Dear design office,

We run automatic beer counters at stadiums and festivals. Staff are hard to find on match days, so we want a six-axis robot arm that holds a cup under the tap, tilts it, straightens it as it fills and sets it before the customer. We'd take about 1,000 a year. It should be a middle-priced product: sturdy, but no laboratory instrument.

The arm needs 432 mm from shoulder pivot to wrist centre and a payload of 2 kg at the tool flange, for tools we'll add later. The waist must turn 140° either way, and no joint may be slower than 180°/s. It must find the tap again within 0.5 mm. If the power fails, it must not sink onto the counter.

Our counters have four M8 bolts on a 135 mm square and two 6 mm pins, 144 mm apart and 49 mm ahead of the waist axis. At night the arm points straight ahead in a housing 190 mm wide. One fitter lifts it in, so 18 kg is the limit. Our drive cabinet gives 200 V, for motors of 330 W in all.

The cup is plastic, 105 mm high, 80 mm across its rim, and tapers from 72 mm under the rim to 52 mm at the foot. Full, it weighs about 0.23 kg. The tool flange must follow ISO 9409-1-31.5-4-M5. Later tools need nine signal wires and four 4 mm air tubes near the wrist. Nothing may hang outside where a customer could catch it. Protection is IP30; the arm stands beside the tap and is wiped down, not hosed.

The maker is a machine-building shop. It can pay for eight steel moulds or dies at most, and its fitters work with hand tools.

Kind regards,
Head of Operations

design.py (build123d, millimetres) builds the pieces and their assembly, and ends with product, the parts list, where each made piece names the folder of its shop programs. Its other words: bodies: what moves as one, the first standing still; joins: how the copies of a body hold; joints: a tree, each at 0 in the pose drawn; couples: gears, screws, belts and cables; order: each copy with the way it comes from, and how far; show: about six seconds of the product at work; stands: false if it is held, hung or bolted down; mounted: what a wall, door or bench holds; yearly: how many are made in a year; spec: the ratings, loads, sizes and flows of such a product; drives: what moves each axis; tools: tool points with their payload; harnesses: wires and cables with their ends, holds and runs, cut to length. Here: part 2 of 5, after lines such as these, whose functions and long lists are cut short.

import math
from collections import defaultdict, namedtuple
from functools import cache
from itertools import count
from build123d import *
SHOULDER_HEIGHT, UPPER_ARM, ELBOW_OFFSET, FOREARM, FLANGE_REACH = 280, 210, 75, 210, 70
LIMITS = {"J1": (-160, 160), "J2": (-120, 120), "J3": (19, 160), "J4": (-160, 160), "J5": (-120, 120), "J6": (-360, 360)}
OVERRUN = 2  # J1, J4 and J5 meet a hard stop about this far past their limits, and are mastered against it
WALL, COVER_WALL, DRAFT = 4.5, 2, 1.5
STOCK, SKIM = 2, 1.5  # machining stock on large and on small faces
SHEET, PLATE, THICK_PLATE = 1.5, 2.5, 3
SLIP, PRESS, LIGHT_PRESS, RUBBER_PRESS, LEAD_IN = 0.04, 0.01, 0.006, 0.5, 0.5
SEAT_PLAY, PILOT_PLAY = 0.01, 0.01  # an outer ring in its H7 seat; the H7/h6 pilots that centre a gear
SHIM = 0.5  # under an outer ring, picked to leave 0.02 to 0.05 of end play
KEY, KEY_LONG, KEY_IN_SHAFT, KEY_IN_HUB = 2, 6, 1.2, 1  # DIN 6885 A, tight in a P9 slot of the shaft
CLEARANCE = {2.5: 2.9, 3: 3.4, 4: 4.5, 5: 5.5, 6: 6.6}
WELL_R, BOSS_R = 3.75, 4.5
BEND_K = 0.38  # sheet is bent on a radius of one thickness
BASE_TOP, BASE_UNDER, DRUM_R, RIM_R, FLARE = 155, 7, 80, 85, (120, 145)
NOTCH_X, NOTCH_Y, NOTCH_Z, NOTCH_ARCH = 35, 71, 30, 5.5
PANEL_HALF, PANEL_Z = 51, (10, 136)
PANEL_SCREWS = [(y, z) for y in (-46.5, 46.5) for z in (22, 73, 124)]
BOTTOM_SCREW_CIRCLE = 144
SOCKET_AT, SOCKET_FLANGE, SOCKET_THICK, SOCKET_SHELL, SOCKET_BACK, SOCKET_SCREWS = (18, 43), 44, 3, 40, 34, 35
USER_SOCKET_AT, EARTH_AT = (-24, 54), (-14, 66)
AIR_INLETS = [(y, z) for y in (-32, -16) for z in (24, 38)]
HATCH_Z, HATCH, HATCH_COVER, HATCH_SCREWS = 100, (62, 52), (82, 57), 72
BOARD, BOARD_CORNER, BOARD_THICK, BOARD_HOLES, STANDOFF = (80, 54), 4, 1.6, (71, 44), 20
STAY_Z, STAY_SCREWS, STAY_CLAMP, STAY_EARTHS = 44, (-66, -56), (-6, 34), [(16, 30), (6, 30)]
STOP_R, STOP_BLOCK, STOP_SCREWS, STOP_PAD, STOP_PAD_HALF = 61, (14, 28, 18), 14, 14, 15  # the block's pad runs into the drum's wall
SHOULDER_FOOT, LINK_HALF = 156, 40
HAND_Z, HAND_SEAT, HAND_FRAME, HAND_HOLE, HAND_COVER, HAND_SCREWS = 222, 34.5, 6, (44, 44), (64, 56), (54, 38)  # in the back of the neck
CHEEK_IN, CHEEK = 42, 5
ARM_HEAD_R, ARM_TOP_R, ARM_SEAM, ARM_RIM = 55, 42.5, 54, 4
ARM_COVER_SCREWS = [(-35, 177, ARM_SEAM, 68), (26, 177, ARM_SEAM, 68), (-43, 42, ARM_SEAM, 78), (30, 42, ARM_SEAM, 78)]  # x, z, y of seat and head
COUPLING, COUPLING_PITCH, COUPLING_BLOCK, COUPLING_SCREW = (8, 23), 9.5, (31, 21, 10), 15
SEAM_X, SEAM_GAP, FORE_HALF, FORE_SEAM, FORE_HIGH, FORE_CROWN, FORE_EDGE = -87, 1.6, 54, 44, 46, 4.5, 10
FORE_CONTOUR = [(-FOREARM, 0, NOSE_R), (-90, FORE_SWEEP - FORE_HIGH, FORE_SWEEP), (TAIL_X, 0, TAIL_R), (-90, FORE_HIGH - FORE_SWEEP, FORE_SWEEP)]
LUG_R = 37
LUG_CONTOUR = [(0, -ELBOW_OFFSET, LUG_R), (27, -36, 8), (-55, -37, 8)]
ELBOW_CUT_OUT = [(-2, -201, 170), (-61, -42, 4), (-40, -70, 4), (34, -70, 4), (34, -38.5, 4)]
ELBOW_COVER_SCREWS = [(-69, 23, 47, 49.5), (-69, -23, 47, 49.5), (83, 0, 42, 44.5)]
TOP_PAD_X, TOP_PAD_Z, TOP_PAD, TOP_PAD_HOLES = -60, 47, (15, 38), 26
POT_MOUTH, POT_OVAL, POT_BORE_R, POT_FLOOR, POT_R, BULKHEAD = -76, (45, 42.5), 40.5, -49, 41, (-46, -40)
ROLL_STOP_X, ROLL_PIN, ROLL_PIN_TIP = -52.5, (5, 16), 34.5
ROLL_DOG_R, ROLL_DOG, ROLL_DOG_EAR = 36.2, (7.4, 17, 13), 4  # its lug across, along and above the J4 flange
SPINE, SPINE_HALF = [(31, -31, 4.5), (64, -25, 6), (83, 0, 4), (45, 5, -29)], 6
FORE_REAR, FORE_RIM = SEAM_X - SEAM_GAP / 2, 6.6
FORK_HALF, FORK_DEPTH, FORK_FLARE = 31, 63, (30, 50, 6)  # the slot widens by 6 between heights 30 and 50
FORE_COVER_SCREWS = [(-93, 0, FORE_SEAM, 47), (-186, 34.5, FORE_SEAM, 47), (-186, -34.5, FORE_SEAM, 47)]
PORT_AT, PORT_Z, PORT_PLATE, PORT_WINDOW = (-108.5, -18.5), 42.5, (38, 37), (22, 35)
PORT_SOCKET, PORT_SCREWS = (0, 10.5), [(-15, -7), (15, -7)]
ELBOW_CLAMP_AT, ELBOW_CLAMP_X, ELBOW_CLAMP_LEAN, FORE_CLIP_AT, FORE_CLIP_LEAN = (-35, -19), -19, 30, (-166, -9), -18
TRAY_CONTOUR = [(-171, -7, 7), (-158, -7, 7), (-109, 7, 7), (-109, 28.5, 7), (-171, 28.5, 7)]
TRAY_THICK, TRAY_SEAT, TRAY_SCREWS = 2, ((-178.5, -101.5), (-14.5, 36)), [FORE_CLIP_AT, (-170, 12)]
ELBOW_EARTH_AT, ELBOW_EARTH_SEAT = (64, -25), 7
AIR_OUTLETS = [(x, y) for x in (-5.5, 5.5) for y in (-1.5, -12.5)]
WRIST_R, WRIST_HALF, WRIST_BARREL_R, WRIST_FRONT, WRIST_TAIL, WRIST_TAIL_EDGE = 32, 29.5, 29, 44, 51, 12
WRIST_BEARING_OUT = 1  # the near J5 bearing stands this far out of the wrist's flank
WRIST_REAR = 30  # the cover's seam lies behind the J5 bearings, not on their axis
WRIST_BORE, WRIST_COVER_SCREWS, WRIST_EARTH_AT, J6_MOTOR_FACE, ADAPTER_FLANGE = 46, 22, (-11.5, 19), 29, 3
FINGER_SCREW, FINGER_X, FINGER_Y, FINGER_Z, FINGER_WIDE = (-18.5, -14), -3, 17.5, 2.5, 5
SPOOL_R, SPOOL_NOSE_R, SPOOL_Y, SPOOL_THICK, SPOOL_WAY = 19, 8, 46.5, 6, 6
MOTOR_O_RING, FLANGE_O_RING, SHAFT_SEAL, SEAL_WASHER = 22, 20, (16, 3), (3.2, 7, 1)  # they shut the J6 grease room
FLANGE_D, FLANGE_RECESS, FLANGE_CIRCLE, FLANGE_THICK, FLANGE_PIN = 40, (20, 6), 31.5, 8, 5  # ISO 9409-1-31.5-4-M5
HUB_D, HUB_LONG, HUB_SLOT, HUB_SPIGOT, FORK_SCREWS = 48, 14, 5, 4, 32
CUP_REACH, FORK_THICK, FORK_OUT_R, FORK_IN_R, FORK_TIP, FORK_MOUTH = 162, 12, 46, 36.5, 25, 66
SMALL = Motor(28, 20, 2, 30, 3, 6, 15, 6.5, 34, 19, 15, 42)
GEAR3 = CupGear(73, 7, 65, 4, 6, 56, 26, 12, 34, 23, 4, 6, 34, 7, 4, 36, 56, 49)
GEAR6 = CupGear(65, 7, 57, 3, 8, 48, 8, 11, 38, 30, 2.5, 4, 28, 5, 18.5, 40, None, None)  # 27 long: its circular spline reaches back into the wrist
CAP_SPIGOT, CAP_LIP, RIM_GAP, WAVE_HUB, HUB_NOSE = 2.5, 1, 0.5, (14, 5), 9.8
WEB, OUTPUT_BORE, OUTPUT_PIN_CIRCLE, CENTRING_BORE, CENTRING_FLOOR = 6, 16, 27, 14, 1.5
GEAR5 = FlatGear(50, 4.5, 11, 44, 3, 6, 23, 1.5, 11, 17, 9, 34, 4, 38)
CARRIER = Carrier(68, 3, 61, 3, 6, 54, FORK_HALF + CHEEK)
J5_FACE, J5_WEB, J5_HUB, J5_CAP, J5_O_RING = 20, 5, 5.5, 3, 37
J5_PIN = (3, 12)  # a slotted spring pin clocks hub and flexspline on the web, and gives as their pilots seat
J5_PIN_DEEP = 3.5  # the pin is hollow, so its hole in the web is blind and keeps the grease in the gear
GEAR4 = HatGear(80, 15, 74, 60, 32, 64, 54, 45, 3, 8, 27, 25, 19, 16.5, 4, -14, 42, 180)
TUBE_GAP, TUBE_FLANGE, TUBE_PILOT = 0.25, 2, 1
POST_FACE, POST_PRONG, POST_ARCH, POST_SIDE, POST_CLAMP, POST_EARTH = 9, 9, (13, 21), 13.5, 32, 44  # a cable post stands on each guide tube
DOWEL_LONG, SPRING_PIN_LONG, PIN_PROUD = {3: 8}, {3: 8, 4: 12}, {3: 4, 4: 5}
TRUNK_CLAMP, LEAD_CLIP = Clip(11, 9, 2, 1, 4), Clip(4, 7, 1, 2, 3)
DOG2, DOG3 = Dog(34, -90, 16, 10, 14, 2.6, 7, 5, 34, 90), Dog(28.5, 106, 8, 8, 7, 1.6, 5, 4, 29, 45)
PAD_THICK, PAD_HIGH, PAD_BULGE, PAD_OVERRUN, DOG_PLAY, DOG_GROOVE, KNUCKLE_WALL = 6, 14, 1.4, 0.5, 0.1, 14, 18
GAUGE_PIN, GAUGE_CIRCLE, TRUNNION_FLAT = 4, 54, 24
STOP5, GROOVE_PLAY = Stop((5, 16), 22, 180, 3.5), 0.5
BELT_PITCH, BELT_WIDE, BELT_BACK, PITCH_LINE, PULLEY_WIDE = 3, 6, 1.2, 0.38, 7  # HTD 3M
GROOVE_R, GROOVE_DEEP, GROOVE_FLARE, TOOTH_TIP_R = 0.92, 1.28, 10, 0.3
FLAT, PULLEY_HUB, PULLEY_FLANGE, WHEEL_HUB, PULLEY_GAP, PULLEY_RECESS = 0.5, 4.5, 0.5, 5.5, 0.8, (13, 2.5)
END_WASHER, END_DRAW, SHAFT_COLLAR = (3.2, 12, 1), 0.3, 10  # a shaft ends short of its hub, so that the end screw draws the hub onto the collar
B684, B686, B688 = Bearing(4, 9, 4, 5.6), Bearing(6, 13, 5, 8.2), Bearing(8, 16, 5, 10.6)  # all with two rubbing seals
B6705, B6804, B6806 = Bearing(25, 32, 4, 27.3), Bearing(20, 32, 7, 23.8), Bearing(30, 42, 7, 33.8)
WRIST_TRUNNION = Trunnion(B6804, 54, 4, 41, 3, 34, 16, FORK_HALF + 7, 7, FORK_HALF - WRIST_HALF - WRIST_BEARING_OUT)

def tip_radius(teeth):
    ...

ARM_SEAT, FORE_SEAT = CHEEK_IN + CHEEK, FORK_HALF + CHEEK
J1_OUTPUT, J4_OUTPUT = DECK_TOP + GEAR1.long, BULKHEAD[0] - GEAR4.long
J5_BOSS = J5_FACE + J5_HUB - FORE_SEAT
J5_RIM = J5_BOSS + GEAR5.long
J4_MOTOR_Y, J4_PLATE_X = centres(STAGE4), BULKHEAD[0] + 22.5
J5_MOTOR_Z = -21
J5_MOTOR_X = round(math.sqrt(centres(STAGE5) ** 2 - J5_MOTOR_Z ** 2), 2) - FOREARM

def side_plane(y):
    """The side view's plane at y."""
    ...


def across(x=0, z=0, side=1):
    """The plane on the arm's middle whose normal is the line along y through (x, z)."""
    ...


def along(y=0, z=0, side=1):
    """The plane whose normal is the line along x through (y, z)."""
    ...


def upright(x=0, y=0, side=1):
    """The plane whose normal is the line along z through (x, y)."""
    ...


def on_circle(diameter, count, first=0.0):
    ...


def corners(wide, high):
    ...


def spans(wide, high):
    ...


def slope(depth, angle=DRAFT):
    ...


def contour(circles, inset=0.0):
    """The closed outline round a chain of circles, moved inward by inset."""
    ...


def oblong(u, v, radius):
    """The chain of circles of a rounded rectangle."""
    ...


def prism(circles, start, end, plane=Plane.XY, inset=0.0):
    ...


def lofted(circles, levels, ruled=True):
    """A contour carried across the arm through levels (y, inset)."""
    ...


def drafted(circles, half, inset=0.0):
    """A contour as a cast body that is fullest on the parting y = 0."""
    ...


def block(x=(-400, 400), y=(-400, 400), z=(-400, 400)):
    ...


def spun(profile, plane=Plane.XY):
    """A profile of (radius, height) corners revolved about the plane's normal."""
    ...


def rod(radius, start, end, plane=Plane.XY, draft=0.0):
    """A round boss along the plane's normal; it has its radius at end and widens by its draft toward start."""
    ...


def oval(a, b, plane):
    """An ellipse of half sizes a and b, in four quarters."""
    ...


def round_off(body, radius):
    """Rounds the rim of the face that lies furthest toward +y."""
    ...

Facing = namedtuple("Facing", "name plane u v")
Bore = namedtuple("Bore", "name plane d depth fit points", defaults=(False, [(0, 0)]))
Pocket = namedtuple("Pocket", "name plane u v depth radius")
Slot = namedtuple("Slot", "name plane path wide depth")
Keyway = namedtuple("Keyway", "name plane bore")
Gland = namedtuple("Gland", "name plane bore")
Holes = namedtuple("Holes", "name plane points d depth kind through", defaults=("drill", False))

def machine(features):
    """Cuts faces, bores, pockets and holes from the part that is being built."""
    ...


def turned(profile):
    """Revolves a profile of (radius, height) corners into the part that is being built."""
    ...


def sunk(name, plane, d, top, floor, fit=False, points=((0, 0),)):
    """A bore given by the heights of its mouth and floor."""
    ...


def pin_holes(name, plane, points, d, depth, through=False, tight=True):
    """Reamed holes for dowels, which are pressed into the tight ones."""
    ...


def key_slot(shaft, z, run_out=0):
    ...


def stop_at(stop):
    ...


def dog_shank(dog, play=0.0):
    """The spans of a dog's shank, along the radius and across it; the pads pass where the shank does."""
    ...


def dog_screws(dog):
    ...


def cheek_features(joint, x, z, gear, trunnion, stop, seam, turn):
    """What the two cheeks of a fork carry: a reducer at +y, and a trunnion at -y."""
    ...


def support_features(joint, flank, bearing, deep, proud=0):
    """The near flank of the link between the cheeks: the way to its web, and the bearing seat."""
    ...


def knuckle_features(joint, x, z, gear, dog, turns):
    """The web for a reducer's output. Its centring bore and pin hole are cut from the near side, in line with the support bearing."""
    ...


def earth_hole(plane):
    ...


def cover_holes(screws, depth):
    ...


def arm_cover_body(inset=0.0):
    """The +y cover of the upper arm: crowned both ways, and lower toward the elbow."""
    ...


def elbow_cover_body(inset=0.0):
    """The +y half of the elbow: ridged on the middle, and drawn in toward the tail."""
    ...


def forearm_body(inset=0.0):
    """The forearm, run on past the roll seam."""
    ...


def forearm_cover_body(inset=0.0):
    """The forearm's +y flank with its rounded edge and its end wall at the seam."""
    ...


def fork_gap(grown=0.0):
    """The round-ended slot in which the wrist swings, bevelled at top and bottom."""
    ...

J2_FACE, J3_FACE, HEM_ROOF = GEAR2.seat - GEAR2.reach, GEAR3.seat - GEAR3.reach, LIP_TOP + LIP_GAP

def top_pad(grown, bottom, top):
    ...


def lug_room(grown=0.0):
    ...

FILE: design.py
@cache
def elbow_casting():
    """The J3 lug, the pot of the J4 reducer, and the spine that carries the covers' rear post."""
    knuckle, near = across(0, -ELBOW_OFFSET), across(0, -ELBOW_OFFSET, -1)
    with BuildPart() as casting:
        add(drafted(LUG_CONTOUR, LINK_HALF, -slope(LINK_HALF) / 2))
        add(drafted(SPINE, SPINE_HALF))
        add(lug_room(), mode=Mode.SUBTRACT)
        add(prism([(0, up - ELBOW_OFFSET, LUG_R - 3) for up in (0, 4)], LINK_HALF - KNUCKLE_WALL, LINK_HALF - 2, Plane.XZ))  # the metal under the stop groove
        add(rod(POT_R, POT_FLOOR, BULKHEAD[1] + SKIM, along()))
        add(Solid.extrude(Face(oval(*POT_OVAL, along().offset(POT_MOUTH))), (POT_FLOOR + 3.5 - POT_MOUTH, 0, 0)))
        add(rod(ROLL_PIN[0] + 1, ROLL_PIN_TIP, ROLL_PIN_TIP + ROLL_PIN[1], across(ROLL_STOP_X), DRAFT))
        add(rod(BOSS_R, 1, ELBOW_EARTH_SEAT + SKIM, across(*ELBOW_EARTH_AT), DRAFT))
        add(top_pad(0, 30, TOP_PAD_Z + SKIM))
        for x, z, seat, _ in ELBOW_COVER_SCREWS:
            add(spun([(0, -seat - SKIM), (BOSS_R, -seat - SKIM), (BOSS_R + slope(seat), 0), (BOSS_R, seat + SKIM), (0, seat + SKIM)], across(x, z)))
        add([rod(4, POT_FLOOR + 1, J4_PLATE_X + SKIM, along(J4_MOTOR_Y, side * SMALL.slots / 2)) for side in (1, -1)])
        add(rod(BOSS_R, POT_FLOOR + 1, ELBOW_CLAMP_X + SKIM, along(*ELBOW_CLAMP_AT)))
        add(rod(B6806.d / 2 + WALL, LINK_HALF - 1, LINK_HALF + SKIM, near, 10))
        add(rod(POT_BORE_R - SKIM, POT_MOUTH - 1, POT_FLOOR - SKIM, along()), mode=Mode.SUBTRACT)
        add(rod(GEAR4.body / 2 - 0.5, POT_MOUTH, BULKHEAD[0] - SKIM, along()), mode=Mode.SUBTRACT)
        add(rod(GEAR4.pilot / 2 - STOCK, POT_MOUTH, 0, along()), mode=Mode.SUBTRACT)
        add(rod(GEAR3.body / 2 + 3, 60, J3_FACE - 0.5, knuckle, DRAFT), mode=Mode.SUBTRACT)
        add(rod(GEAR3.out / 2 + 3, J3_FACE - 1, J3_FACE + SKIM, knuckle, 10))
        add(rod(B6806.d / 2 - 3.5, 0, 60, near), mode=Mode.SUBTRACT)
    return casting.part


def elbow_features():
    front, rear, top = along(side=-1), along(), upright(TOP_PAD_X).offset(TOP_PAD_Z)
    posts = [(J4_MOTOR_Y, side * SMALL.slots / 2) for side in (1, -1)]
    return [
        *knuckle_features("J3", 0, -ELBOW_OFFSET, GEAR3, DOG3, [90 - limit for limit in LIMITS["J3"]]),
        *[Bore("cover post", across(x, z, side).offset(seat + STOCK), 12, STOCK) for side in (1, -1) for x, z, seat, _ in ELBOW_COVER_SCREWS],
        *cover_holes(ELBOW_COVER_SCREWS, 7),
        Bore("earth boss", across(*ELBOW_EARTH_AT).offset(ELBOW_EARTH_SEAT + STOCK), 12, STOCK),
        earth_hole(across(*ELBOW_EARTH_AT).offset(ELBOW_EARTH_SEAT)),
        pin_holes("J4 stop pin", across(ROLL_STOP_X).offset(ROLL_PIN_TIP + ROLL_PIN[1]), [(0, 0)], ROLL_PIN[0], ROLL_PIN_TIP + ROLL_PIN[1] - POT_BORE_R + STOCK, True),
        sunk("J4 flange room", front, 2 * POT_BORE_R, -POT_MOUTH, -POT_FLOOR),
        sunk("J4 reducer seat", front, GEAR4.body + 2, -POT_FLOOR, -BULKHEAD[0]),
        Bore("J4 reducer pilot", front.offset(-BULKHEAD[0]), GEAR4.pilot, 8, True),
        Holes("J4 reducer screws", front.offset(-BULKHEAD[0]), on_circle(GEAR4.circle, GEAR4.count, 22.5), CLEARANCE[GEAR4.screw], 8, through=True),
        pin_holes("J4 reducer dowel", front.offset(-BULKHEAD[0]), on_circle(GEAR4.circle, 1), GEAR4.screw, 8, True),
        Bore("J4 screw face", rear.offset(BULKHEAD[1] + 2 * STOCK), GEAR4.circle + 8, 2 * STOCK),
        Holes("motor posts", rear.offset(J4_PLATE_X + STOCK), posts, 10, STOCK, "spot face"),
        Holes("motor plate screws", rear.offset(J4_PLATE_X), posts, SMALL.screw, 7, "tap"),
        Holes("clamp post", rear.offset(ELBOW_CLAMP_X + STOCK), [ELBOW_CLAMP_AT], 10, STOCK, "spot face"),
        Holes("clamp screw", rear.offset(ELBOW_CLAMP_X), [ELBOW_CLAMP_AT], TRUNK_CLAMP.screw, 8.5, "tap"),
        Facing("accessory pad", top, (-10, 10), (-21, 21)),
        Holes("accessory holes", top, on_circle(TOP_PAD_HOLES, 2, 90), 4, 5, "tap"),
    ]


def make_elbow_frame():
    with BuildPart() as elbow:
        add(elbow_casting())
        machine(elbow_features())
    return elbow.part


# ---------------------------------------------------------------- forearm
J5_WINDOW = oblong((J5_MOTOR_X - 16.5, J5_MOTOR_X + 16.5), (J5_MOTOR_Z - 15, J5_MOTOR_Z + 15), 3)


@cache
def forearm_casting():
    outer, floor, (port_x, port_y) = FORE_SEAM + SKIM, FORE_SEAT + SKIM, PORT_AT
    with BuildPart() as room:
        add(forearm_body(WALL) & block(y=(-floor, floor)))
        add([lofted(FORE_CONTOUR, [(side * floor, FORE_RIM + 0.3), (side * (outer + 1), FORE_RIM)]) for side in (1, -1)])
        add(drafted(oblong((FORE_REAR - WALL - 0.5, 0), (-60, 60), 3), FORE_HALF), mode=Mode.SUBTRACT)
        add(fork_gap(WALL) & block(y=(-floor, floor)), mode=Mode.SUBTRACT)
        add([block(y=(FORK_HALF, floor)), block(x=(-400, FORK_DEPTH - FOREARM - 10), y=(-floor, -FORK_HALF))], mode=Mode.SUBTRACT)
        add(drafted(oblong((port_x - 21, 0), (PORT_Z - 10, 60), 3), FORE_HALF) & block(y=(-60, port_y + 21)), mode=Mode.SUBTRACT)
        add([rod(BOSS_R, FORK_HALF + 1, 60, across(x, z, side), DRAFT) for side in (1, -1) for x, z, _, _ in FORE_COVER_SCREWS], mode=Mode.SUBTRACT)
    with BuildPart() as casting:
        add(forearm_body() & block(x=(-400, FORE_REAR + SKIM), y=(-outer, outer)))
        add(fork_gap(), mode=Mode.SUBTRACT)
        add(room.part, mode=Mode.SUBTRACT)
        add(rod(GEAR4.d / 2, FORE_REAR - WALL, J4_OUTPUT + SKIM, along()))
        add([rod(BOSS_R, FORE_SEAT, outer, across(x, z, -1), DRAFT) for x, z in TRAY_SCREWS])
        add(rod(WRIST_TRUNNION.d / 2 + 1, FORE_SEAT, WRIST_TRUNNION.seat + SKIM, across(-FOREARM, 0, -1), 10))
        add(rod(GEAR4.spigot / 2 - SKIM, FORE_REAR - 2 * WALL, 0, along()), mode=Mode.SUBTRACT)
        add(lofted(J5_WINDOW, [(FORK_HALF - 1, 0), (floor + 1, -0.3)]), mode=Mode.SUBTRACT)
        add(rod(CARRIER.body / 2 - STOCK, outer, FORK_HALF - 1, across(-FOREARM), 3), mode=Mode.SUBTRACT)
        add(rod(WRIST_TRUNNION.pilot / 2 - STOCK, outer, FORK_HALF - 1, across(-FOREARM, 0, -1), 3), mode=Mode.SUBTRACT)
    return casting.part


def forearm_features():
    rear, top, seam = along(), upright(*PORT_AT), across(side=-1).offset(FORE_SEAM)
    (plate_x, plate_y), (window_x, window_y) = PORT_PLATE, PORT_WINDOW
    return [
        *[Facing("cover seam", across(side=side).offset(FORE_SEAM), (-254, -84), (-46, 46)) for side in (1, -1)],
        *cheek_features("J5", -FOREARM, 0, CARRIER, WRIST_TRUNNION, STOP5, FORE_SEAM, 0),
        Pocket("motor plate seat", across(J5_MOTOR_X, J5_MOTOR_Z).offset(FORE_SEAM), (-28, 28), (-15.5, 15.5), FORE_SEAM - FORE_SEAT, 4.5),
        Holes("motor plate screws", across(J5_MOTOR_X, J5_MOTOR_Z).offset(FORE_SEAT), on_circle(SMALL.slots, 2), SMALL.screw, CHEEK, "tap", True),
        pin_holes("J5 stop pin", across(-FOREARM, 0, -1).offset(WRIST_TRUNNION.seat), stop_at(STOP5), STOP5.pin[0] + 3 * PRESS, WRIST_TRUNNION.cheek, True, False),
        Pocket("loop tray seat", seam, *TRAY_SEAT, TRAY_THICK, 6.5),
        Holes("loop tray screws", seam.offset(-TRAY_THICK), TRAY_SCREWS, LEAD_CLIP.screw, 7, "tap"),
        *cover_holes(FORE_COVER_SCREWS, 6),
        Facing("J4 output face", rear.offset(J4_OUTPUT), *spans(GEAR4.d + 2, GEAR4.d + 2)),
        Bore("J4 output pilot", rear.offset(J4_OUTPUT), GEAR4.spigot, 9, True),
        Holes("J4 output screws", rear.offset(J4_OUTPUT), on_circle(GEAR4.out_circle, GEAR4.count, 22.5), GEAR4.screw, 7, "tap"),
        pin_holes("J4 output dowel", rear.offset(J4_OUTPUT), on_circle(GEAR4.out_circle, 1), GEAR4.screw, DOWEL_LONG[GEAR4.screw] / 2),
        Pocket("port plate seat", top.offset(PORT_Z + 5), (-plate_x / 2 - 0.5, plate_x / 2 + 6), (-plate_y / 2 - 0.5, plate_y / 2 + 0.5), 5, 3.2),
        Pocket("port window", top.offset(PORT_Z), (-window_x / 2, window_x / 2), (-window_y / 2, window_y / 2), 10.5, 3.2),
        Pocket("screw lock relief", top.offset(PORT_Z), (-SUB_D_SCREWS / 2 - 3, SUB_D_SCREWS / 2 + 3), (PORT_SOCKET[1] - 3.5, PORT_SOCKET[1] + 3.5), 1.5, 2.6),
        Holes("port plate screws", top.offset(PORT_Z), PORT_SCREWS, 3, 6.5, "tap"),
    ]


def make_forearm():
    with BuildPart() as forearm:
        add(forearm_casting())
        machine(forearm_features())
        with BuildSketch(along().offset(FORE_REAR)):  # the face of the roll seam
            Circle(70)
            Circle(GEAR4.d / 2 + 0.5, mode=Mode.SUBTRACT)
        extrude(amount=STOCK, mode=Mode.SUBTRACT)
    return forearm.part

# ---------------------------------------------------------------- wrist housing
@cache
def wrist_casting():
    front, rear, half = -WRIST_FRONT - SKIM, WRIST_REAR + SKIM, WRIST_HALF + SKIM
    bore_r, room_r = WRIST_BORE / 2 - SKIM, WRIST_R - WALL - 0.5
    with BuildPart() as room:
        add(spun([(0, front - 1), (bore_r, front - 1), (bore_r, front + 12), (room_r, front + 18), (room_r, 0), (WRIST_HALF - WALL, rear + 1), (0, rear + 1)], along()))
        add(block(x=(front + 11, 60), y=(J5_FACE - WALL, 60)), mode=Mode.SUBTRACT)
        add(rod(GEAR5.boss / 2 + 1, J5_FACE, J5_FACE - J5_WEB - SKIM, across(), 10), mode=Mode.SUBTRACT)
        add(block(x=(front + 11, 60), y=(-60, B6804.wide + 1.5 - WRIST_HALF)), mode=Mode.SUBTRACT)
        for y, z in (*on_circle(2 * WRIST_COVER_SCREWS, 2, 90), WRIST_EARTH_AT, FINGER_SCREW):
            add(prism([(y, z, 4), (1.5 * y, 1.5 * z, 4)], rear - 14, rear + 2, along()), mode=Mode.SUBTRACT)
    with BuildPart() as casting:
        add(spun([(0, front), (WRIST_R, front), (WRIST_R, 0), (WRIST_HALF, rear), (0, rear)], along()) & block(y=(-half, half)))
        add(spun([(0, -half), (WRIST_BARREL_R, -half), (WRIST_BARREL_R + slope(half), 0), (WRIST_BARREL_R, half), (0, half)], across()))
        add(room.part, mode=Mode.SUBTRACT)
        add(rod(GEAR5.d / 2 - 1, 60, J5_FACE + SKIM, across(), DRAFT), mode=Mode.SUBTRACT)
        add(rod(B6804.d / 2 - 3.5, 0, 60, across(side=-1)), mode=Mode.SUBTRACT)
    return casting.part


def wrist_features():
    front, rear = along(side=-1).offset(WRIST_FRONT), along().offset(WRIST_REAR)
    near, (pin, *screws) = across(side=-1), on_circle(GEAR5.out_circle, GEAR5.out_count)
    web, swing = near.offset(J5_WEB - J5_FACE), LIMITS["J5"][1] + OVERRUN - math.degrees(GROOVE_PLAY / STOP5.radius)
    track = Edge.make_circle(STOP5.radius, start_angle=STOP5.angle - swing, end_angle=STOP5.angle + swing)
    return [
        *[Facing("flank", across(side=side).offset(WRIST_HALF), (-47, 30), (-33, 33)) for side in (1, -1)],
        sunk("J5 carrier room", across(), GEAR5.d + 2, WRIST_HALF, J5_FACE),
        *support_features("J5", near.offset(WRIST_HALF), B6804, WRIST_HALF + J5_FACE - J5_WEB, WRIST_BEARING_OUT),
        Slot("J5 stop groove", near.offset(WRIST_HALF), track, STOP5.pin[0] + 2 * GROOVE_PLAY, STOP5.reach + GROOVE_PLAY),
        Bore("J5 centring bore", web, GEAR5.bore, J5_WEB + 0.5, True),
        Holes("J5 output screws", web, screws, GEAR5.screw, J5_WEB, "tap", True),
        Bore("J5 output pin", across().offset(J5_FACE), J5_PIN[0], J5_PIN_DEEP, points=[pin]),
        Facing("adapter face", front, (-33, 33), (-33, 33)),
        Bore("adapter pilot", front, WRIST_BORE, WRIST_FRONT - J6_MOTOR_FACE + 0.5, True),
        Holes("J6 reducer screws", front, on_circle(GEAR6.circle, GEAR6.count, 22.5), GEAR6.screw, 7, "tap"),
        Facing("cover face", rear, (-33, 33), (-33, 33)),
        Holes("cover screws", rear, on_circle(2 * WRIST_COVER_SCREWS, 2, 90), 3, 7, "tap"),
        earth_hole(along(*WRIST_EARTH_AT).offset(WRIST_REAR)),
        Holes("cable finger screw", rear, [FINGER_SCREW], 3, 7.5, "tap"),
    ]


def make_wrist_housing():
    with BuildPart() as wrist:
        add(wrist_casting())
        machine(wrist_features())
    return wrist.part


# ---------------------------------------------------------------- moulded covers, open toward -y except the mirrored wire covers
Cover = namedtuple("Cover", "body seam screws cut_outs lips", defaults=(list, list))


def elbow_cut_outs():
    """The open front, the opening for the lug and the cheeks, and the hole round the accessory pad."""
    front = Pos(SEAM_X + SEAM_GAP / 2 - 0.2) * Rot(Z=-0.6) * block(x=(-60, 0), y=(-10, 90), z=(-90, 90))
    return [front, lofted(ELBOW_CUT_OUT, [(-10, -0.6), (60, 0.2)]), top_pad(1.2, 30, 60)]


def elbow_lips():
    """A lip round the opening keeps fingers from the J4 belt."""
    return [lofted(ELBOW_CUT_OUT, [(LINK_HALF + 2, -1.4), (FORE_HALF, -1.8)])]


@cache
def wrist_cover_body(inset=0.0):
    high = WRIST_TAIL - WRIST_REAR - inset
    return round_off(rod(WRIST_HALF - inset - slope(high, 6), -2, high, across(), 6), WRIST_TAIL_EDGE - inset)


ARM_COVER = Cover(arm_cover_body, ARM_SEAM, ARM_COVER_SCREWS)
ELBOW_COVER = Cover(elbow_cover_body, 0, ELBOW_COVER_SCREWS, elbow_cut_outs, elbow_lips)
FOREARM_COVER = Cover(forearm_cover_body, FORE_SEAM, FORE_COVER_SCREWS)
WRIST_COVER = Cover(wrist_cover_body, 0, [(0, side * WRIST_COVER_SCREWS, 0, 2.5) for side in (1, -1)])


def cover_room(cover):
    """The hollow of a cover, less its lips, the cups under its screw wells and the tubes that reach their seats."""
    room = cover.body(COVER_WALL)
    for lip in cover.lips():
        room = room.cut(lip)
    for x, z, seat, head in cover.screws:
        tall = head - seat > 2 * COVER_WALL
        foot = head - COVER_WALL if tall else seat - (seat == cover.seam)
        cup = [(0, foot), (WELL_R + COVER_WALL, foot), (WELL_R + COVER_WALL + slope(30, 1), foot + 30), (0, foot + 30)]
        tube = [(0, seat - 1), (3.1, seat - 1), (3.1 + slope(foot - seat, 0.7), foot)]
        room = room.cut(spun(tube + cup[1:] if tall else cup, across(x, z)))
    return room


def cover_wells(cover):
    """The sunk seats of the screw heads, with their holes."""
    r = CLEARANCE[3] / 2
    return [spun([(0, seat - 1), (r, seat - 1), (r + slope(head - seat + 1, 0.6), head), (WELL_R, head), (WELL_R + slope(30, 1), head + 30), (0, head + 30)], across(x, z))
            for x, z, seat, head in cover.screws]


def moulded(cover):
    with BuildPart() as shell:
        add(cover.body())
        add(cover_room(cover), mode=Mode.SUBTRACT)
        split(bisect_by=side_plane(cover.seam), keep=Keep.BOTTOM)
        add(cover_wells(cover) + cover.cut_outs(), mode=Mode.SUBTRACT)
    return shell.part


@cache
def make_arm_belt_cover():
    return moulded(ARM_COVER)


def make_arm_wire_cover():
    return mirror(make_arm_belt_cover(), Plane.XZ)


@cache
def make_elbow_belt_cover():
    return moulded(ELBOW_COVER)


def make_elbow_wire_cover():
    return mirror(make_elbow_belt_cover(), Plane.XZ)


def make_forearm_cover():
    return moulded(FOREARM_COVER)


def make_wrist_cover():
    return moulded(WRIST_COVER)


# ---------------------------------------------------------------- turned pieces, about z
Turned = namedtuple("Turned", "profile features")
TUBE_FLANGE_D, TUBE_SCREWS, JOURNAL_RELIEF, RING_LAND = 46, 39, 0.02, 1.25
BREAK = 0.3


def sleeve(inner, outer, bottom, top):
    return [(inner, bottom), (outer, bottom), (outer, top), (inner, top)]


def lathe_piece(piece):
    with BuildPart() as part:
        turned(piece.profile)
        machine(piece.features)
    return part.part


def set_screw_hole(plane, outer, inner):
    return Holes("set screw", plane.offset(outer), [(0, 0)], 3, outer - inner + 0.6, "tap", True)


def end_screw_hole(z):
    return Holes("end screw", upright().offset(z), [(0, 0)], 3, 5.5, "tap")


def belt_height(shaft):
    return shaft.neck + B688.wide + CAP_LIP + PULLEY_GAP + PULLEY_WIDE / 2


def end_washer_height(shaft):
    return belt_height(shaft) + PULLEY_WIDE / 2 - PULLEY_RECESS[1]


def key_heights(shaft):
    """The middles of the keys under the wave generator and under the pulley."""
    return (shaft.collar + shaft.neck) / 2, shaft.neck + B688.wide + KEY_LONG / 2


def cap_bore(mouth, lip):
    """The inside of an input cap, from its top down: the lip, and the seat of the 688 bearing."""
    seat = (B688.d + SEAT_PLAY) / 2
    return [(seat - RING_LAND, lip + CAP_LIP), (seat - RING_LAND, lip), (seat, lip), (seat, mouth + LEAD_IN), (seat + LEAD_IN, mouth)]


CAP_THICK = B688.wide - CAP_SPIGOT + CAP_LIP


def cap_screws(gear):
    return on_circle(gear.cap - 7, 4)


def input_cap(gear):
    r, pilot = gear.cap / 2, (gear.pilot - PILOT_PLAY) / 2
    profile = [(pilot - LEAD_IN, -CAP_SPIGOT), (pilot, LEAD_IN - CAP_SPIGOT), (pilot, 0), (r, 0), (r, CAP_THICK), *cap_bore(-CAP_SPIGOT, CAP_THICK - CAP_LIP)]
    return Turned(profile, [Holes("screws", upright().offset(CAP_THICK), cap_screws(gear), CLEARANCE[3], CAP_THICK, through=True)])


def wrist_cap():
    """It lies on the circular spline, in the same bore of the carrier, with an O-ring in its recess."""
    r, recess, boss, lip = (GEAR5.d - PILOT_PLAY) / 2, J5_O_RING / 2 + 1, B688.d / 2 + 4, RIM_GAP + B688.wide
    profile = [(recess, 0.8), (recess, 0), (r - BREAK, 0), (r, BREAK), (r, J5_CAP), (boss, J5_CAP), (boss, lip + CAP_LIP), *cap_bore(0.8, lip)]
    return Turned(profile, [Holes("screws", upright().offset(J5_CAP), on_circle(GEAR5.circle, GEAR5.count), CLEARANCE[GEAR5.screw], J5_CAP, through=True)])


def input_shaft(shaft):
    """Wave generator and pulley are keyed and, with the bearing between them, drawn onto its collar by one end screw."""
    bearing, foot, top, (inner_key, outer_key) = shaft.bearing, shaft.foot, end_washer_height(shaft) - END_DRAW, key_heights(shaft)
    journal, land, body, seat, step = (bearing.bore + LIGHT_PRESS) / 2, bearing.shoulder / 2 - 0.1, SHAFT_COLLAR / 2, (B688.bore + LIGHT_PRESS) / 2, foot + bearing.wide
    profile = [(0, foot), (journal - LEAD_IN, foot), (journal, foot + LEAD_IN), (journal, step), (land, step), (land, step + 1), (body, step + 1),
               (body, shaft.collar), (seat, shaft.collar), (seat, top - LEAD_IN), (seat - LEAD_IN, top), (0, top)]
    return Turned(profile, [key_slot(B688.bore, inner_key), key_slot(B688.bore, outer_key, KEY), end_screw_hole(top)])


def centring_bush():
    """Pressed into a web, it centres the reducer's output and holds the inner bearing of the input shaft; z = 0 lies on the web."""
    shank, head, seat, bore = CENTRING_BORE / 2 + PRESS, (OUTPUT_BORE - PILOT_PLAY) / 2, (B686.d + SEAT_PLAY) / 2, 4
    foot, top = 0.5 - WEB, CENTRING_FLOOR + SHIM + B686.wide
    return Turned([(bore, foot), (shank - LEAD_IN, foot), (shank, foot + LEAD_IN), (shank, 0), (head, 0), (head, top - LEAD_IN), (head - LEAD_IN, top),
                   (seat + BREAK, top), (seat, top - BREAK), (seat, CENTRING_FLOOR), (bore, CENTRING_FLOOR)], [])


def output_holes(plane, thick):
    """Eight screws and a spring pin on the J5 flexspline's circle of nine."""
    pin, *screws = on_circle(GEAR5.out_circle, GEAR5.out_count)
    return [Holes("output screws", plane, screws, CLEARANCE[GEAR5.screw], thick, through=True), pin_holes("pin", plane, [pin], J5_PIN[0], thick, True, False)]


def output_hub():
    """Pressed into the wrist's web, it carries the 6705 bearing, the flexspline and the inner bearing of the input shaft; z = 0 lies on the web."""
    shank, spigot, collar, journal = GEAR5.bore / 2 + PRESS, (GEAR5.bore - PILOT_PLAY) / 2, B6705.shoulder / 2 - 0.15, (B6705.bore + PRESS) / 2
    seat, bore, foot, top = (B684.d + SEAT_PLAY) / 2, 3.25, 0.5 - J5_WEB, J5_HUB + GEAR5.boss_thick
    floor = top - B684.wide - SHIM
    profile = [(bore, foot), (shank - LEAD_IN, foot), (shank, foot + LEAD_IN), (shank, 0), (collar, 0), (collar, SHIM), (journal, SHIM), (journal, J5_HUB - LEAD_IN),
               (journal - LEAD_IN, J5_HUB), (spigot, J5_HUB), (spigot, top - BREAK), (spigot - BREAK, top), (seat + BREAK, top), (seat, top - BREAK), (seat, floor), (bore, floor)]
    return Turned(profile, output_holes(upright().offset(J5_HUB), J5_HUB))


def flange_holes(gear):
    """The screws and the one spring pin by which a flange sits on a cheek, and two threads to jack it off."""
    top = upright().offset(gear.flange)
    return [Holes("flange screws", top, on_circle(gear.circle, gear.count), CLEARANCE[gear.screw], gear.flange, through=True),
            pin_holes("pin", top, on_circle(gear.circle, 1, 90), gear.screw, gear.flange, True, False),
            Holes("jacking threads", top, on_circle(gear.circle, 2, 30), gear.screw, gear.flange, "tap", True)]


def gear_carrier():
    """It holds the J5 circular spline and the wrist's far bearing; z = 0 lies on the forearm's cheek."""
    r, pilot, body, seat, room = CARRIER.d / 2, (CARRIER.body - PILOT_PLAY) / 2, GEAR5.d / 2, (B6705.d + SEAT_PLAY) / 2, GEAR5.room / 2
    foot, step, floor, top = J5_FACE + 1 - FORE_SEAT, -CHEEK - 1, J5_RIM - GEAR5.spline, CARRIER.flange
    lip = J5_FACE + SHIM + B6705.wide - FORE_SEAT
    profile = [(seat + BREAK, foot), (body - LEAD_IN, foot), (body, foot + LEAD_IN), (body, step), (pilot - LEAD_IN, step), (pilot, step + LEAD_IN), (pilot, 0), (r, 0), (r, top),
               (body + BREAK, top), (body, top - BREAK), (body, floor), (room, floor), (room, J5_BOSS), (seat - RING_LAND, J5_BOSS), (seat - RING_LAND, lip), (seat, lip), (seat, foot + BREAK)]
    return Turned(profile, [*flange_holes(CARRIER), Holes("spline screws", upright().offset(floor), on_circle(GEAR5.circle, GEAR5.count), GEAR5.screw, 7.5, "tap")])


def keyed_pulley(teeth):
    """Its hub reaches through the input cap to the bearing's inner ring, and the end screw lies in its recess."""
    r, tip, half, hub, nose, recess = B688.bore / 2, tip_radius(teeth), PULLEY_WIDE / 2, END_WASHER[1] / 2, HUB_NOSE / 2, PULLEY_RECESS[0] / 2
    foot, floor = -half - PULLEY_GAP - CAP_LIP, half - PULLEY_RECESS[1]
    profile = [(r, foot), (nose, foot), (nose, foot + BREAK), (hub, foot + BREAK), (hub, -half), (tip - BREAK, -half), (tip, BREAK - half), (tip, half), (recess, half), (recess, floor), (r, floor)]
    return Turned(profile, [Keyway("keyway", Plane.XY, B688.bore)])


def hub_screw_planes():
    z = (PULLEY_WIDE + WHEEL_HUB) / 2
    return across(0, z), along(0, z, -1)


def hub_pulley(teeth, bore):
    """For a hollow shaft: two set screws at a right angle, in a hub beside the belt."""
    r, tip, half = bore / 2, tip_radius(teeth), PULLEY_WIDE / 2
    hub, top = round(tip - GROOVE_DEEP - 0.3, 1), half + WHEEL_HUB
    profile = [(r + BREAK, -half), (tip, -half), (tip, half - BREAK), (tip - BREAK, half), (hub, half), (hub, top - BREAK), (hub - BREAK, top), (r, top), (r, BREAK - half)]
    return Turned(profile, [set_screw_hole(plane, hub, r) for plane in hub_screw_planes()])


def trunnion(size):
    """The joint's stop lies toward +x. The wires pass its bell-mouthed bore, which in the upper arm is coated with PTFE."""
    bearing, bore, pilot = size.bearing, size.bore / 2, (size.pilot - SLIP) / 2
    journal, shoulder, root = (bearing.bore + PRESS) / 2, bearing.shoulder / 2 - 0.2, -size.cheek - size.gap
    tip = root - bearing.wide
    profile = [(bore + 1, tip), (journal - LEAD_IN, tip), (journal, tip + LEAD_IN), (journal, root), (shoulder, root), (shoulder, -size.cheek),
               (pilot - LEAD_IN, -size.cheek), (pilot, LEAD_IN - size.cheek), (pilot, 0), (size.d / 2, 0), (size.d / 2, size.flange),
               (bore + 5, size.flange), (bore + 1.5, 0), (bore, -4), (bore, tip + 1)]
    top, half = upright().offset(size.flange), size.d / 2
    screws = Holes("flange screws", top, on_circle(size.circle, 4, 45), CLEARANCE[size.screw], size.flange, through=True)
    if size is WRIST_TRUNNION:
        return Turned(profile, [Holes("screw heads", top, screws.points, 6.5, size.flange / 2, "spot face"), screws, pin_holes("stop pin", top, [(STOP5.radius, 0)], STOP5.pin[0], size.flange, True)])
    return Turned(profile, [screws, Pocket("flat for the dog", top, (TRUNNION_FLAT, half + 9), (-half, half), size.flange + 0.5, 6.5),
                            Holes("way for the gauge pin", top, on_circle(GAUGE_CIRCLE, 1, 90), GAUGE_PIN + 1, size.flange, through=True)])


def shaft_tail(gear):
    """The height at which a hollow shaft ends, with its pulley's hub."""
    return gear.belt - PULLEY_WIDE / 2 - WHEEL_HUB


def tube_top(gear):
    return gear.long + CAP_SPIGOT + TUBE_FLANGE


def guide_tube(gear):
    """It keeps the wires off the spinning shaft; its bore is coated with PTFE."""
    inner, seat, end = gear.tube / 2, gear.long + CAP_SPIGOT, shaft_tail(gear) - gear.tail
    outer, top, pilot = gear.bore / 2 - TUBE_GAP, tube_top(gear), gear.shaft / 2
    profile = [(inner + BREAK, end), (outer - BREAK, end), (outer, end + BREAK), (outer, seat - TUBE_PILOT), (pilot - BREAK, seat - TUBE_PILOT),
               (pilot, seat - TUBE_PILOT + BREAK), (pilot, seat), (TUBE_FLANGE_D / 2, seat), (TUBE_FLANGE_D / 2, top),
               (inner + 2.5, top), (inner + 0.7, top - 0.7), (inner, top - 2.5), (inner, end + 1)]
    return Turned(profile, [Holes("flange screws", upright().offset(top), on_circle(TUBE_SCREWS, 2, gear.post + 90), CLEARANCE[3], TUBE_FLANGE, through=True)])


def motor_adapter():
    """A cup round the J6 circular spline, with the motor on its floor; z runs along the tool axis from the wrist centre."""
    r, body, room, pilot = GEAR6.d / 2, (WRIST_BORE - SLIP) / 2, GEAR6.pilot / 2, SMALL.pilot / 2
    foot, seat = J6_MOTOR_FACE, WRIST_FRONT + ADAPTER_FLANGE
    profile = [(pilot + BREAK, foot), (body - LEAD_IN, foot), (body, foot + LEAD_IN), (body, WRIST_FRONT), (r - 1.2, WRIST_FRONT), (r, WRIST_FRONT + 1.2), (r, seat),
               (room + LEAD_IN, seat), (room, seat - LEAD_IN), (room, foot + PLATE), (pilot, foot + PLATE), (pilot, foot + BREAK)]
    return Turned(profile, [
        Holes("reducer screws", upright().offset(seat), on_circle(GEAR6.circle, GEAR6.count, 22.5), CLEARANCE[GEAR6.screw], ADAPTER_FLANGE, through=True),
        Gland("O-ring groove", upright(side=-1).offset(-foot), MOTOR_O_RING),
        Holes("motor screws", upright().offset(J6_MOTOR_FACE + PLATE), on_circle(SMALL.circle, 2, 45), CLEARANCE[SMALL.screw], PLATE, through=True)])


def tool_flange():
    """ISO 9409-1-31.5-4-M5; z = 0 lies on the J6 output."""
    r, recess, floor, spigot = (FLANGE_D - SLIP / 2) / 2, FLANGE_RECESS[0] / 2, FLANGE_THICK - FLANGE_RECESS[1], (OUTPUT_BORE - SLIP) / 2
    face, screws = upright().offset(FLANGE_THICK), on_circle(GEAR6.out_circle, GEAR6.out_count, 22.5)
    profile = [(0, -2), (spigot - LEAD_IN, -2), (spigot, LEAD_IN - 2), (spigot, 0), (r, 0), (r, FLANGE_THICK - LEAD_IN), (r - LEAD_IN, FLANGE_THICK),
               (recess + LEAD_IN, FLANGE_THICK), (recess, FLANGE_THICK - LEAD_IN), (recess, floor), (0, floor)]
    return Turned(profile, [
        Gland("O-ring groove", upright(side=-1), FLANGE_O_RING),
        Bore("screw heads", face, 4.8, 3, points=screws),
        Holes("output screws", face, screws, CLEARANCE[GEAR6.out_screw], FLANGE_THICK, through=True),
        pin_holes("output pin", face, on_circle(GEAR6.out_circle, 1, -90), 3, FLANGE_THICK, True, False),
        Holes("tool screws", face, on_circle(FLANGE_CIRCLE, 4, 45), 5, FLANGE_THICK, "tap", True),
        Holes("tool pin", face, on_circle(FLANGE_CIRCLE, 1, 90), FLANGE_PIN, FLANGE_THICK, "ream", True)])


def fork_hub():
    """Mates with ISO 9409-1-31.5-4-M5; z = 0 lies on the tool flange."""
    r, spigot, back, front = HUB_D / 2, (FLANGE_RECESS[0] - SLIP) / 2, upright(side=-1), upright().offset(HUB_LONG)
    profile = [(0, -HUB_SPIGOT), (spigot - LEAD_IN, -HUB_SPIGOT), (spigot, LEAD_IN - HUB_SPIGOT), (spigot, 0), (r - LEAD_IN, 0), (r, LEAD_IN),
               (r, HUB_LONG - 1), (r - 1, HUB_LONG), (0, HUB_LONG)]
    slot = FORK_THICK / 2 + 0.1
    return Turned(profile, [
        Pocket("fork slot", front, (-r - 6, r + 6), (-slot, slot), HUB_SLOT, 5.5),
        Bore("tool screw heads", front, 9, HUB_SLOT, points=on_circle(FLANGE_CIRCLE, 4, 45)),
        Holes("tool screws", back, on_circle(FLANGE_CIRCLE, 4, 45), CLEARANCE[5], HUB_LONG, through=True),
        Bore("fork screw heads", back, 8, 4.5, points=on_circle(FORK_SCREWS, 2)),
        Holes("fork screws", back, on_circle(FORK_SCREWS, 2), CLEARANCE[4], HUB_LONG - HUB_SLOT, through=True),
        Holes("tool pin", back, on_circle(FLANGE_CIRCLE, 1, -90), FLANGE_PIN - 2 * PRESS, 7, "ream")])


def make_input_cap(gear):
    return lathe_piece(input_cap(gear))


def make_wrist_cap():
    return lathe_piece(wrist_cap())


def make_input_shaft(shaft):
    return lathe_piece(input_shaft(shaft))


def make_centring_bush():
    return lathe_piece(centring_bush())


def make_output_hub():
    return lathe_piece(output_hub())


def make_gear_carrier():
    return lathe_piece(gear_carrier())


def tooth_gap(teeth):
    """The edges of the HTD 3M gap on +x, from its +y side: tip radius, flared flank, round root, flank and tip radius."""
    tip, run, out = tip_radius(teeth), *(Vector(1, 0).rotate(Axis.Z, GROOVE_FLARE + turn) for turn in (0, 90))
    root = Vector(tip - GROOVE_DEEP, 0)
    foot = root + Vector(GROOVE_R, 0) + out * GROOVE_R
    head = foot + run * (math.sqrt((tip - TOOTH_TIP_R) ** 2 - (foot.dot(out) + TOOTH_TIP_R) ** 2) - foot.dot(run))
    centre = head + out * TOOTH_TIP_R
    side = [centre.normalized() * tip, centre + (centre.normalized() - out).normalized() * TOOTH_TIP_R, head, foot]
    other = [Vector(point.X, -point.Y) for point in reversed(side)]
    arc, line = Edge.make_three_point_arc, Edge.make_line
    return [arc(*side[:3]), line(*side[2:]), arc(foot, root, other[0]), line(*other[:2]), arc(*other[1:])]


def toothed(teeth):
    """The face of a pulley: its gaps, with the lands between them."""
    gap, pitch = tooth_gap(teeth), 360 / teeth
    land = Edge.make_three_point_arc(gap[0] @ 0, on_circle(2 * tip_radius(teeth), 1, pitch / 2)[0], (gap[-1] @ 1).rotate(Axis.Z, pitch))
    return Face(Wire([edge.rotate(Axis.Z, k * pitch) for k in range(teeth) for edge in (*reversed(gap), land)]))


def make_pulley(teeth, blank):
    with BuildPart() as wheel:
        turned(blank.profile)
        with BuildSketch():
            Circle(tip_radius(teeth) + 1)
            add(toothed(teeth), mode=Mode.SUBTRACT)
        extrude(amount=PULLEY_WIDE, both=True, mode=Mode.SUBTRACT)
        machine(blank.features)
    return wheel.part


def make_trunnion(size):
    return lathe_piece(trunnion(size))


def make_guide_tube(gear):
    return lathe_piece(guide_tube(gear))


def make_motor_adapter():
    return lathe_piece(motor_adapter())


def make_tool_flange():
    return lathe_piece(tool_flange())


def make_fork_hub():
    return lathe_piece(fork_hub())


# ---------------------------------------------------------------- milled pieces
FORK_ROOT = CUP_REACH - FLANGE_REACH - HUB_LONG + HUB_SLOT


def cup_fork_features():
    return [Holes("hub screws", along().offset(FORK_ROOT), on_circle(FORK_SCREWS, 2), 4, 13, "tap")]


def make_cup_fork():
    """Two fingers round the cup's axis, on a shank that tapers into the hub. Lowered by 40 on a standing cup, it draws off sideways."""
    with BuildPart() as fork:
        with BuildSketch() as plan:
            add(Face(contour([(0, 0, FORK_OUT_R), (FORK_ROOT, 0, HUB_D / 2 - 2)])))
            with Locations(((FORK_ROOT - FORK_TIP) / 2, 0)):
                Rectangle(FORK_ROOT + FORK_TIP, 3 * FORK_OUT_R, mode=Mode.INTERSECT)
            Circle(FORK_IN_R, mode=Mode.SUBTRACT)
            Rectangle(FORK_OUT_R, FORK_MOUTH, align=(Align.MAX, Align.CENTER), mode=Mode.SUBTRACT)
            fillet([corner for corner in plan.vertices() if corner.X < -FORK_TIP / 2], 1.5)
        extrude(amount=FORK_THICK / 2, both=True)
        machine(cup_fork_features())
    return fork.part


def stop_block_features():
    top, screws = upright().offset(STOP_BLOCK[2]), on_circle(STOP_SCREWS, 2, 90)
    return [Bore("screw heads", top, 10.5, 6, points=screws), Holes("screws", top, screws, CLEARANCE[6], STOP_BLOCK[2], through=True)]


def make_stop_block():
    with BuildPart() as stop:
        Box(*STOP_BLOCK, align=(Align.CENTER, Align.CENTER, Align.MIN))
        machine(stop_block_features())
    return stop.part


def stop_dog_features(dog):
    tip, u = upright(side=-1).offset(CHEEK + PAD_HIGH), dog_shank(dog, 6)[0]
    return [*[Pocket("pad seat", tip, u, sorted((side * dog.tongue / 2, side * (dog.tongue / 2 + 12))), PAD_HIGH, 5.5) for side in (1, -1)],
            Holes("screws", upright(side=-1), dog_screws(dog), CLEARANCE[dog.screw], dog.foot, through=True)]


def make_stop_dog(dog):
    """A foot on the cheek (z = 0), a shank in its window, and a tongue between two pads; the joint's axis is z."""
    with BuildPart() as stop:
        with BuildSketch():
            with Locations((dog.radius, 0)):
                SlotCenterToCenter(dog.screws, dog.wide, rotation=90)
        extrude(amount=dog.foot)
        add(prism(oblong(*dog_shank(dog), dog.corner), -CHEEK - PAD_HIGH, 0))
        machine(stop_dog_features(dog))
    return stop.part


def make_stop_pad(dog):
    with BuildPart() as pad:
        Box(dog.pad, PAD_HIGH, PAD_THICK, align=(Align.CENTER, Align.CENTER, Align.MIN))
    return pad.part


ROLL_DOG_SCREWS = [(u, v) for u, v in on_circle(GEAR4.out_circle, GEAR4.count, 22.5) if u < -GEAR4.body / 2]


def roll_dog_features():
    _, long, high = ROLL_DOG
    return [*[Pocket("ear", upright().offset(high), (-ROLL_DOG_R - 10, 14 - ROLL_DOG_R), sorted((side * long / 2, side * (long / 2 + 16))), high - ROLL_DOG_EAR, 5.5) for side in (1, -1)],
            Holes("screws", upright().offset(ROLL_DOG_EAR), ROLL_DOG_SCREWS, CLEARANCE[GEAR4.screw], ROLL_DOG_EAR, through=True)]


def make_roll_dog():
    """An arc under two screws of the J4 flange, whose lug meets the stop pin."""
    with BuildPart() as stop:
        with BuildSketch():
            SlotArc(Edge.make_circle(ROLL_DOG_R, start_angle=180 - 180 / GEAR4.count, end_angle=180 + 180 / GEAR4.count), ROLL_DOG[0])
        extrude(amount=ROLL_DOG[2])
        machine(roll_dog_features())
    return stop.part


COUPLINGS = [(x, y + COUPLING_BLOCK[1] / 2) for x, y in corners(COUPLING_PITCH, COUPLING_PITCH)]


def coupling_block_features():
    _, high, thick = COUPLING_BLOCK
    top = across(-COUPLING_SCREW).offset(high)
    return [Holes("couplings", upright().offset(thick / 2), COUPLINGS, COUPLING[0] - 0.2, thick, through=True),
            Holes("screw head", top, [(0, 0)], 6.5, 4, "spot face"), Holes("screw", top, [(0, 0)], CLEARANCE[3], high, through=True)]


def make_coupling_block():
    """It stands in a seat of the upper arm's near cheek (y = 0), and grips the four couplings at which the air hoses part."""
    wide, high, _ = COUPLING_BLOCK
    with BuildPart() as holder:
        with Locations(((high - wide) / 2, high / 2)):
            Box(*COUPLING_BLOCK)
        machine(coupling_block_features())
    return holder.part


# ---------------------------------------------------------------- sheet pieces, underside on z = 0
SUB_D_CUT_OUT, SUB_D_SHELL, SUB_D_SCREWS = (20.5, 11.4), (19.3, 10.7), 25  # DE-9 to IEC 60807: panel cut-out, rear shell and screws
UNION_THREAD, STANDOFF_D = 8, 4.2


def make_motor_plate(motor, slots_ahead=False):
    """The belt runs toward -x; the slots take up its slack."""
    size = (motor.slots + 12, motor.face + 2) if slots_ahead else (motor.face + 2, motor.slots + 10)
    with BuildPart() as plate:
        with BuildSketch():
            RectangleRounded(*size, 5)
            Circle(motor.pilot / 2 + 0.15, mode=Mode.SUBTRACT)
            with PolarLocations(motor.circle / 2, 2, 45):
                Circle(CLEARANCE[motor.screw] / 2, mode=Mode.SUBTRACT)
            with Locations(on_circle(motor.slots, 2, 0 if slots_ahead else 90)):
                SlotCenterToCenter(2, CLEARANCE[motor.screw], mode=Mode.SUBTRACT)
        extrude(amount=PLATE)
    return plate.part


def make_bottom_plate():
    with BuildPart() as plate:
        with BuildSketch():
            Circle(DRUM_R - 1)
            Rectangle(2 * DRUM_R, 2 * NOTCH_Y - 2, mode=Mode.INTERSECT)
            with PolarLocations(BOTTOM_SCREW_CIRCLE / 2, 4, 45):
                Circle(CLEARANCE[3] / 2, mode=Mode.SUBTRACT)
        extrude(amount=SHEET)
    return plate.part


def shifted(points, by):
    return [(u + by[0], v + by[1]) for u, v in points]

def connector_panel_features():
    screws = shifted(on_circle(SUB_D_SCREWS, 2), USER_SOCKET_AT) + shifted(on_circle(HATCH_SCREWS, 2), (0, HATCH_Z))
    face = upright().offset(THICK_PLATE)
    return [Holes("screws", face, screws, 3, THICK_PLATE, "tap", True), Holes("air unions", face, AIR_INLETS, UNION_THREAD, THICK_PLATE, "tap", True),
            Holes("standoffs", face, shifted(corners(*BOARD_HOLES), (0, HATCH_Z)), STANDOFF_D, THICK_PLATE, through=True)]


def make_connector_panel():
    with BuildPart() as panel:
        with BuildSketch():
            with Locations((0, sum(PANEL_Z) / 2)):
                RectangleRounded(2 * PANEL_HALF, PANEL_Z[1] - PANEL_Z[0], 4)
            with Locations((0, HATCH_Z)):
                RectangleRounded(*HATCH, 2, mode=Mode.SUBTRACT)
            with Locations(SOCKET_AT):
                Circle(SOCKET_SHELL / 2 + 0.25, mode=Mode.SUBTRACT)
            with Locations(USER_SOCKET_AT):
                RectangleRounded(*SUB_D_CUT_OUT, 2, mode=Mode.SUBTRACT)
            with Locations(EARTH_AT):
                Circle(CLEARANCE[4] / 2, mode=Mode.SUBTRACT)
            with Locations(PANEL_SCREWS + shifted(corners(SOCKET_SCREWS, SOCKET_SCREWS), SOCKET_AT)):
                Circle(CLEARANCE[3] / 2, mode=Mode.SUBTRACT)
        extrude(amount=THICK_PLATE)
        machine(connector_panel_features())
    return panel.part


def make_battery_cover():
    with BuildPart() as cover:
        with BuildSketch():
            RectangleRounded(*HATCH_COVER, 3)
            with PolarLocations(HATCH_SCREWS / 2, 2):
                Circle(CLEARANCE[3] / 2, mode=Mode.SUBTRACT)
        extrude(amount=SHEET)
    return cover.part


def port_plate_features():
    face = upright().offset(THICK_PLATE)
    return [Holes("screw locks", face, shifted(on_circle(SUB_D_SCREWS, 2), PORT_SOCKET), 3, THICK_PLATE, "tap", True), Holes("air unions", face, AIR_OUTLETS, UNION_THREAD, THICK_PLATE, "tap", True)]


def make_port_plate():
    with BuildPart() as plate:
        with BuildSketch():
            RectangleRounded(*PORT_PLATE, 3.5)
            with Locations(PORT_SOCKET):
                RectangleRounded(*SUB_D_CUT_OUT, 2, mode=Mode.SUBTRACT)
            with Locations(PORT_SCREWS):
                Circle(CLEARANCE[3] / 2, mode=Mode.SUBTRACT)
        extrude(amount=THICK_PLATE)
        machine(port_plate_features())
    return plate.part


def make_hand_hole_cover():
    with BuildPart() as cover:
        with BuildSketch():
            RectangleRounded(*HAND_COVER, 6)
            with GridLocations(*HAND_SCREWS, 2, 2):
                Circle(CLEARANCE[3] / 2, mode=Mode.SUBTRACT)
        extrude(amount=SHEET)
    return cover.part


def make_loop_tray():
    """The floor on which the J5 loop rolls; it keeps the loop from the hoses and wires inside the forearm."""
    with BuildPart() as tray:
        with BuildSketch():
            add(Face(contour(TRAY_CONTOUR)))
            with Locations(TRAY_SCREWS):
                Circle(CLEARANCE[3] / 2, mode=Mode.SUBTRACT)
        extrude(amount=TRAY_THICK)
    return tray.part


def cable_stay_features():
    return [Holes("clamp and earth screws", upright().offset(THICK_PLATE), [STAY_CLAMP, *STAY_EARTHS], 4, THICK_PLATE, "tap", True)]


def make_cable_stay():
    """An arm that carries the harness's clamp in the base; it is also the base's earth bar."""
    with BuildPart() as stay:
        with BuildSketch():
            add(Face(contour([(sum(STAY_SCREWS) / 2, 0, 10.5), (*STAY_EARTHS[0], 6), (*STAY_CLAMP, 6)])))
            with Locations([(x, 0) for x in STAY_SCREWS]):
                Circle(CLEARANCE[3] / 2, mode=Mode.SUBTRACT)
        extrude(amount=THICK_PLATE)
        machine(cable_stay_features())
    return stay.part


# A right-angle bend along y: the foot lies toward +x, and the leg stands up with its inner face at x = face.
Fold = namedtuple("Fold", "thick face")
POST_FOLD, FINGER_FOLD = Fold(PLATE, -POST_FACE), Fold(SHEET, FINGER_Z + SHEET)


def bend_allowance(fold):
    return math.pi / 2 * (1 + BEND_K) * fold.thick


def unfolded(fold, height):
    """The x in the flat of a height on the leg."""
    return fold.face + 3 * fold.thick - bend_allowance(fold) - height


def fold_up(blank, fold):
    """Adds a flat blank's foot, bend and leg to the part that is being built."""
    start, allowance = fold.face + fold.thick, bend_allowance(fold)
    foot, leg, line = blank & block(x=(start, 400)), blank & block(x=(-400, start - allowance)), Axis((start, 0, 2 * fold.thick), (0, 1, 0))
    add(foot)
    add([Solid.revolve(section, 90, line) for section in foot.faces().filter_by(Axis.X).group_by(Axis.X)[0]])
    add(leg.solid().translate((allowance, 0, 0)).rotate(line, 90))


def cable_post_blank():
    (arch, beam), half = (unfolded(POST_FOLD, height) for height in POST_ARCH), TUBE_SCREWS / 2
    with BuildPart() as blank:
        with BuildSketch():
            with Locations(((arch + beam) / 2, 0)):
                RectangleRounded(arch - beam, TUBE_SCREWS + POST_PRONG, 2)
            for start, end, y in ((arch - 2, 0, half), (arch - 2, 0, -half), (beam + 2, unfolded(POST_FOLD, POST_EARTH), POST_SIDE)):
                with Locations(((start + end) / 2, y)):
                    SlotCenterToCenter(abs(end - start), POST_PRONG + 2 * (y == POST_SIDE))
            with PolarLocations(half, 2, 90):
                Circle(CLEARANCE[3] / 2, mode=Mode.SUBTRACT)
        extrude(amount=POST_FOLD.thick)
    return blank.part


def cable_post_features():
    return [Holes("clamp and earth screws", along().offset(-POST_FACE), [(POST_SIDE, z) for z in (POST_CLAMP, POST_EARTH)], 4, PLATE, "tap", True)]


def make_cable_post():
    """It straddles a guide tube's mouth, and carries the clamp that makes the harness turn with the link."""
    blank = cable_post_blank()
    with BuildPart() as post:
        fold_up(blank, POST_FOLD)
        machine(cable_post_features())
    return post.part


def cable_finger_blank():
    screw, knee, tip = (-FINGER_SCREW[1], -FINGER_SCREW[0]), unfolded(FINGER_FOLD, WRIST_REAR + SHEET - FINGER_X), SPOOL_Y + SPOOL_THICK / 2
    with BuildPart() as blank:
        with BuildSketch():
            with Locations(((screw[0] + knee) / 2, FINGER_Y)):
                SlotCenterToCenter(screw[0] - knee, FINGER_WIDE)
            with Locations((knee, (FINGER_Y + tip) / 2)):
                Rectangle(FINGER_WIDE, tip - FINGER_Y)
            with Locations(screw):
                Circle(3.8)
                Circle(CLEARANCE[3] / 2, mode=Mode.SUBTRACT)
        extrude(amount=FINGER_FOLD.thick)
    return blank.part


def make_cable_finger():
    """From the wrist's back it reaches past the motor and through the trunnion, and turns the cable spool with the wrist."""
    blank = cable_finger_blank()
    with BuildPart() as finger:
        fold_up(blank, FINGER_FOLD)
    return finger.part


SPOOL_NOSE = Pos(0, SPOOL_NOSE_R - SPOOL_R)
SPOOL_TIES = {"rim tie": Rot(Z=-135) * Pos(X=SPOOL_R), "nose tie": SPOOL_NOSE * Rot(Z=20) * Pos(X=SPOOL_NOSE_R)}


def cable_spool_features():
    rim, thread = across(FINGER_X, SPOOL_THICK / 2, -1), FINGER_Z + SHEET + 7
    wide = SHEET + 0.1
    seat = Edge.make_line(*((FINGER_X + side * FINGER_WIDE / 2, -FINGER_Z - wide / 2) for side in (-1, 1)))
    return [Slot("finger's seat", upright().offset(SPOOL_THICK), seat, wide, SPOOL_THICK + 0.3),
            Holes("way for the set screw", rim.offset(SPOOL_R), [(0, 0)], CLEARANCE[3], SPOOL_R - thread, "spot face"),
            Holes("set screw", rim.offset(thread), [(0, 0)], 3, thread - FINGER_Z - 0.5, "tap")]
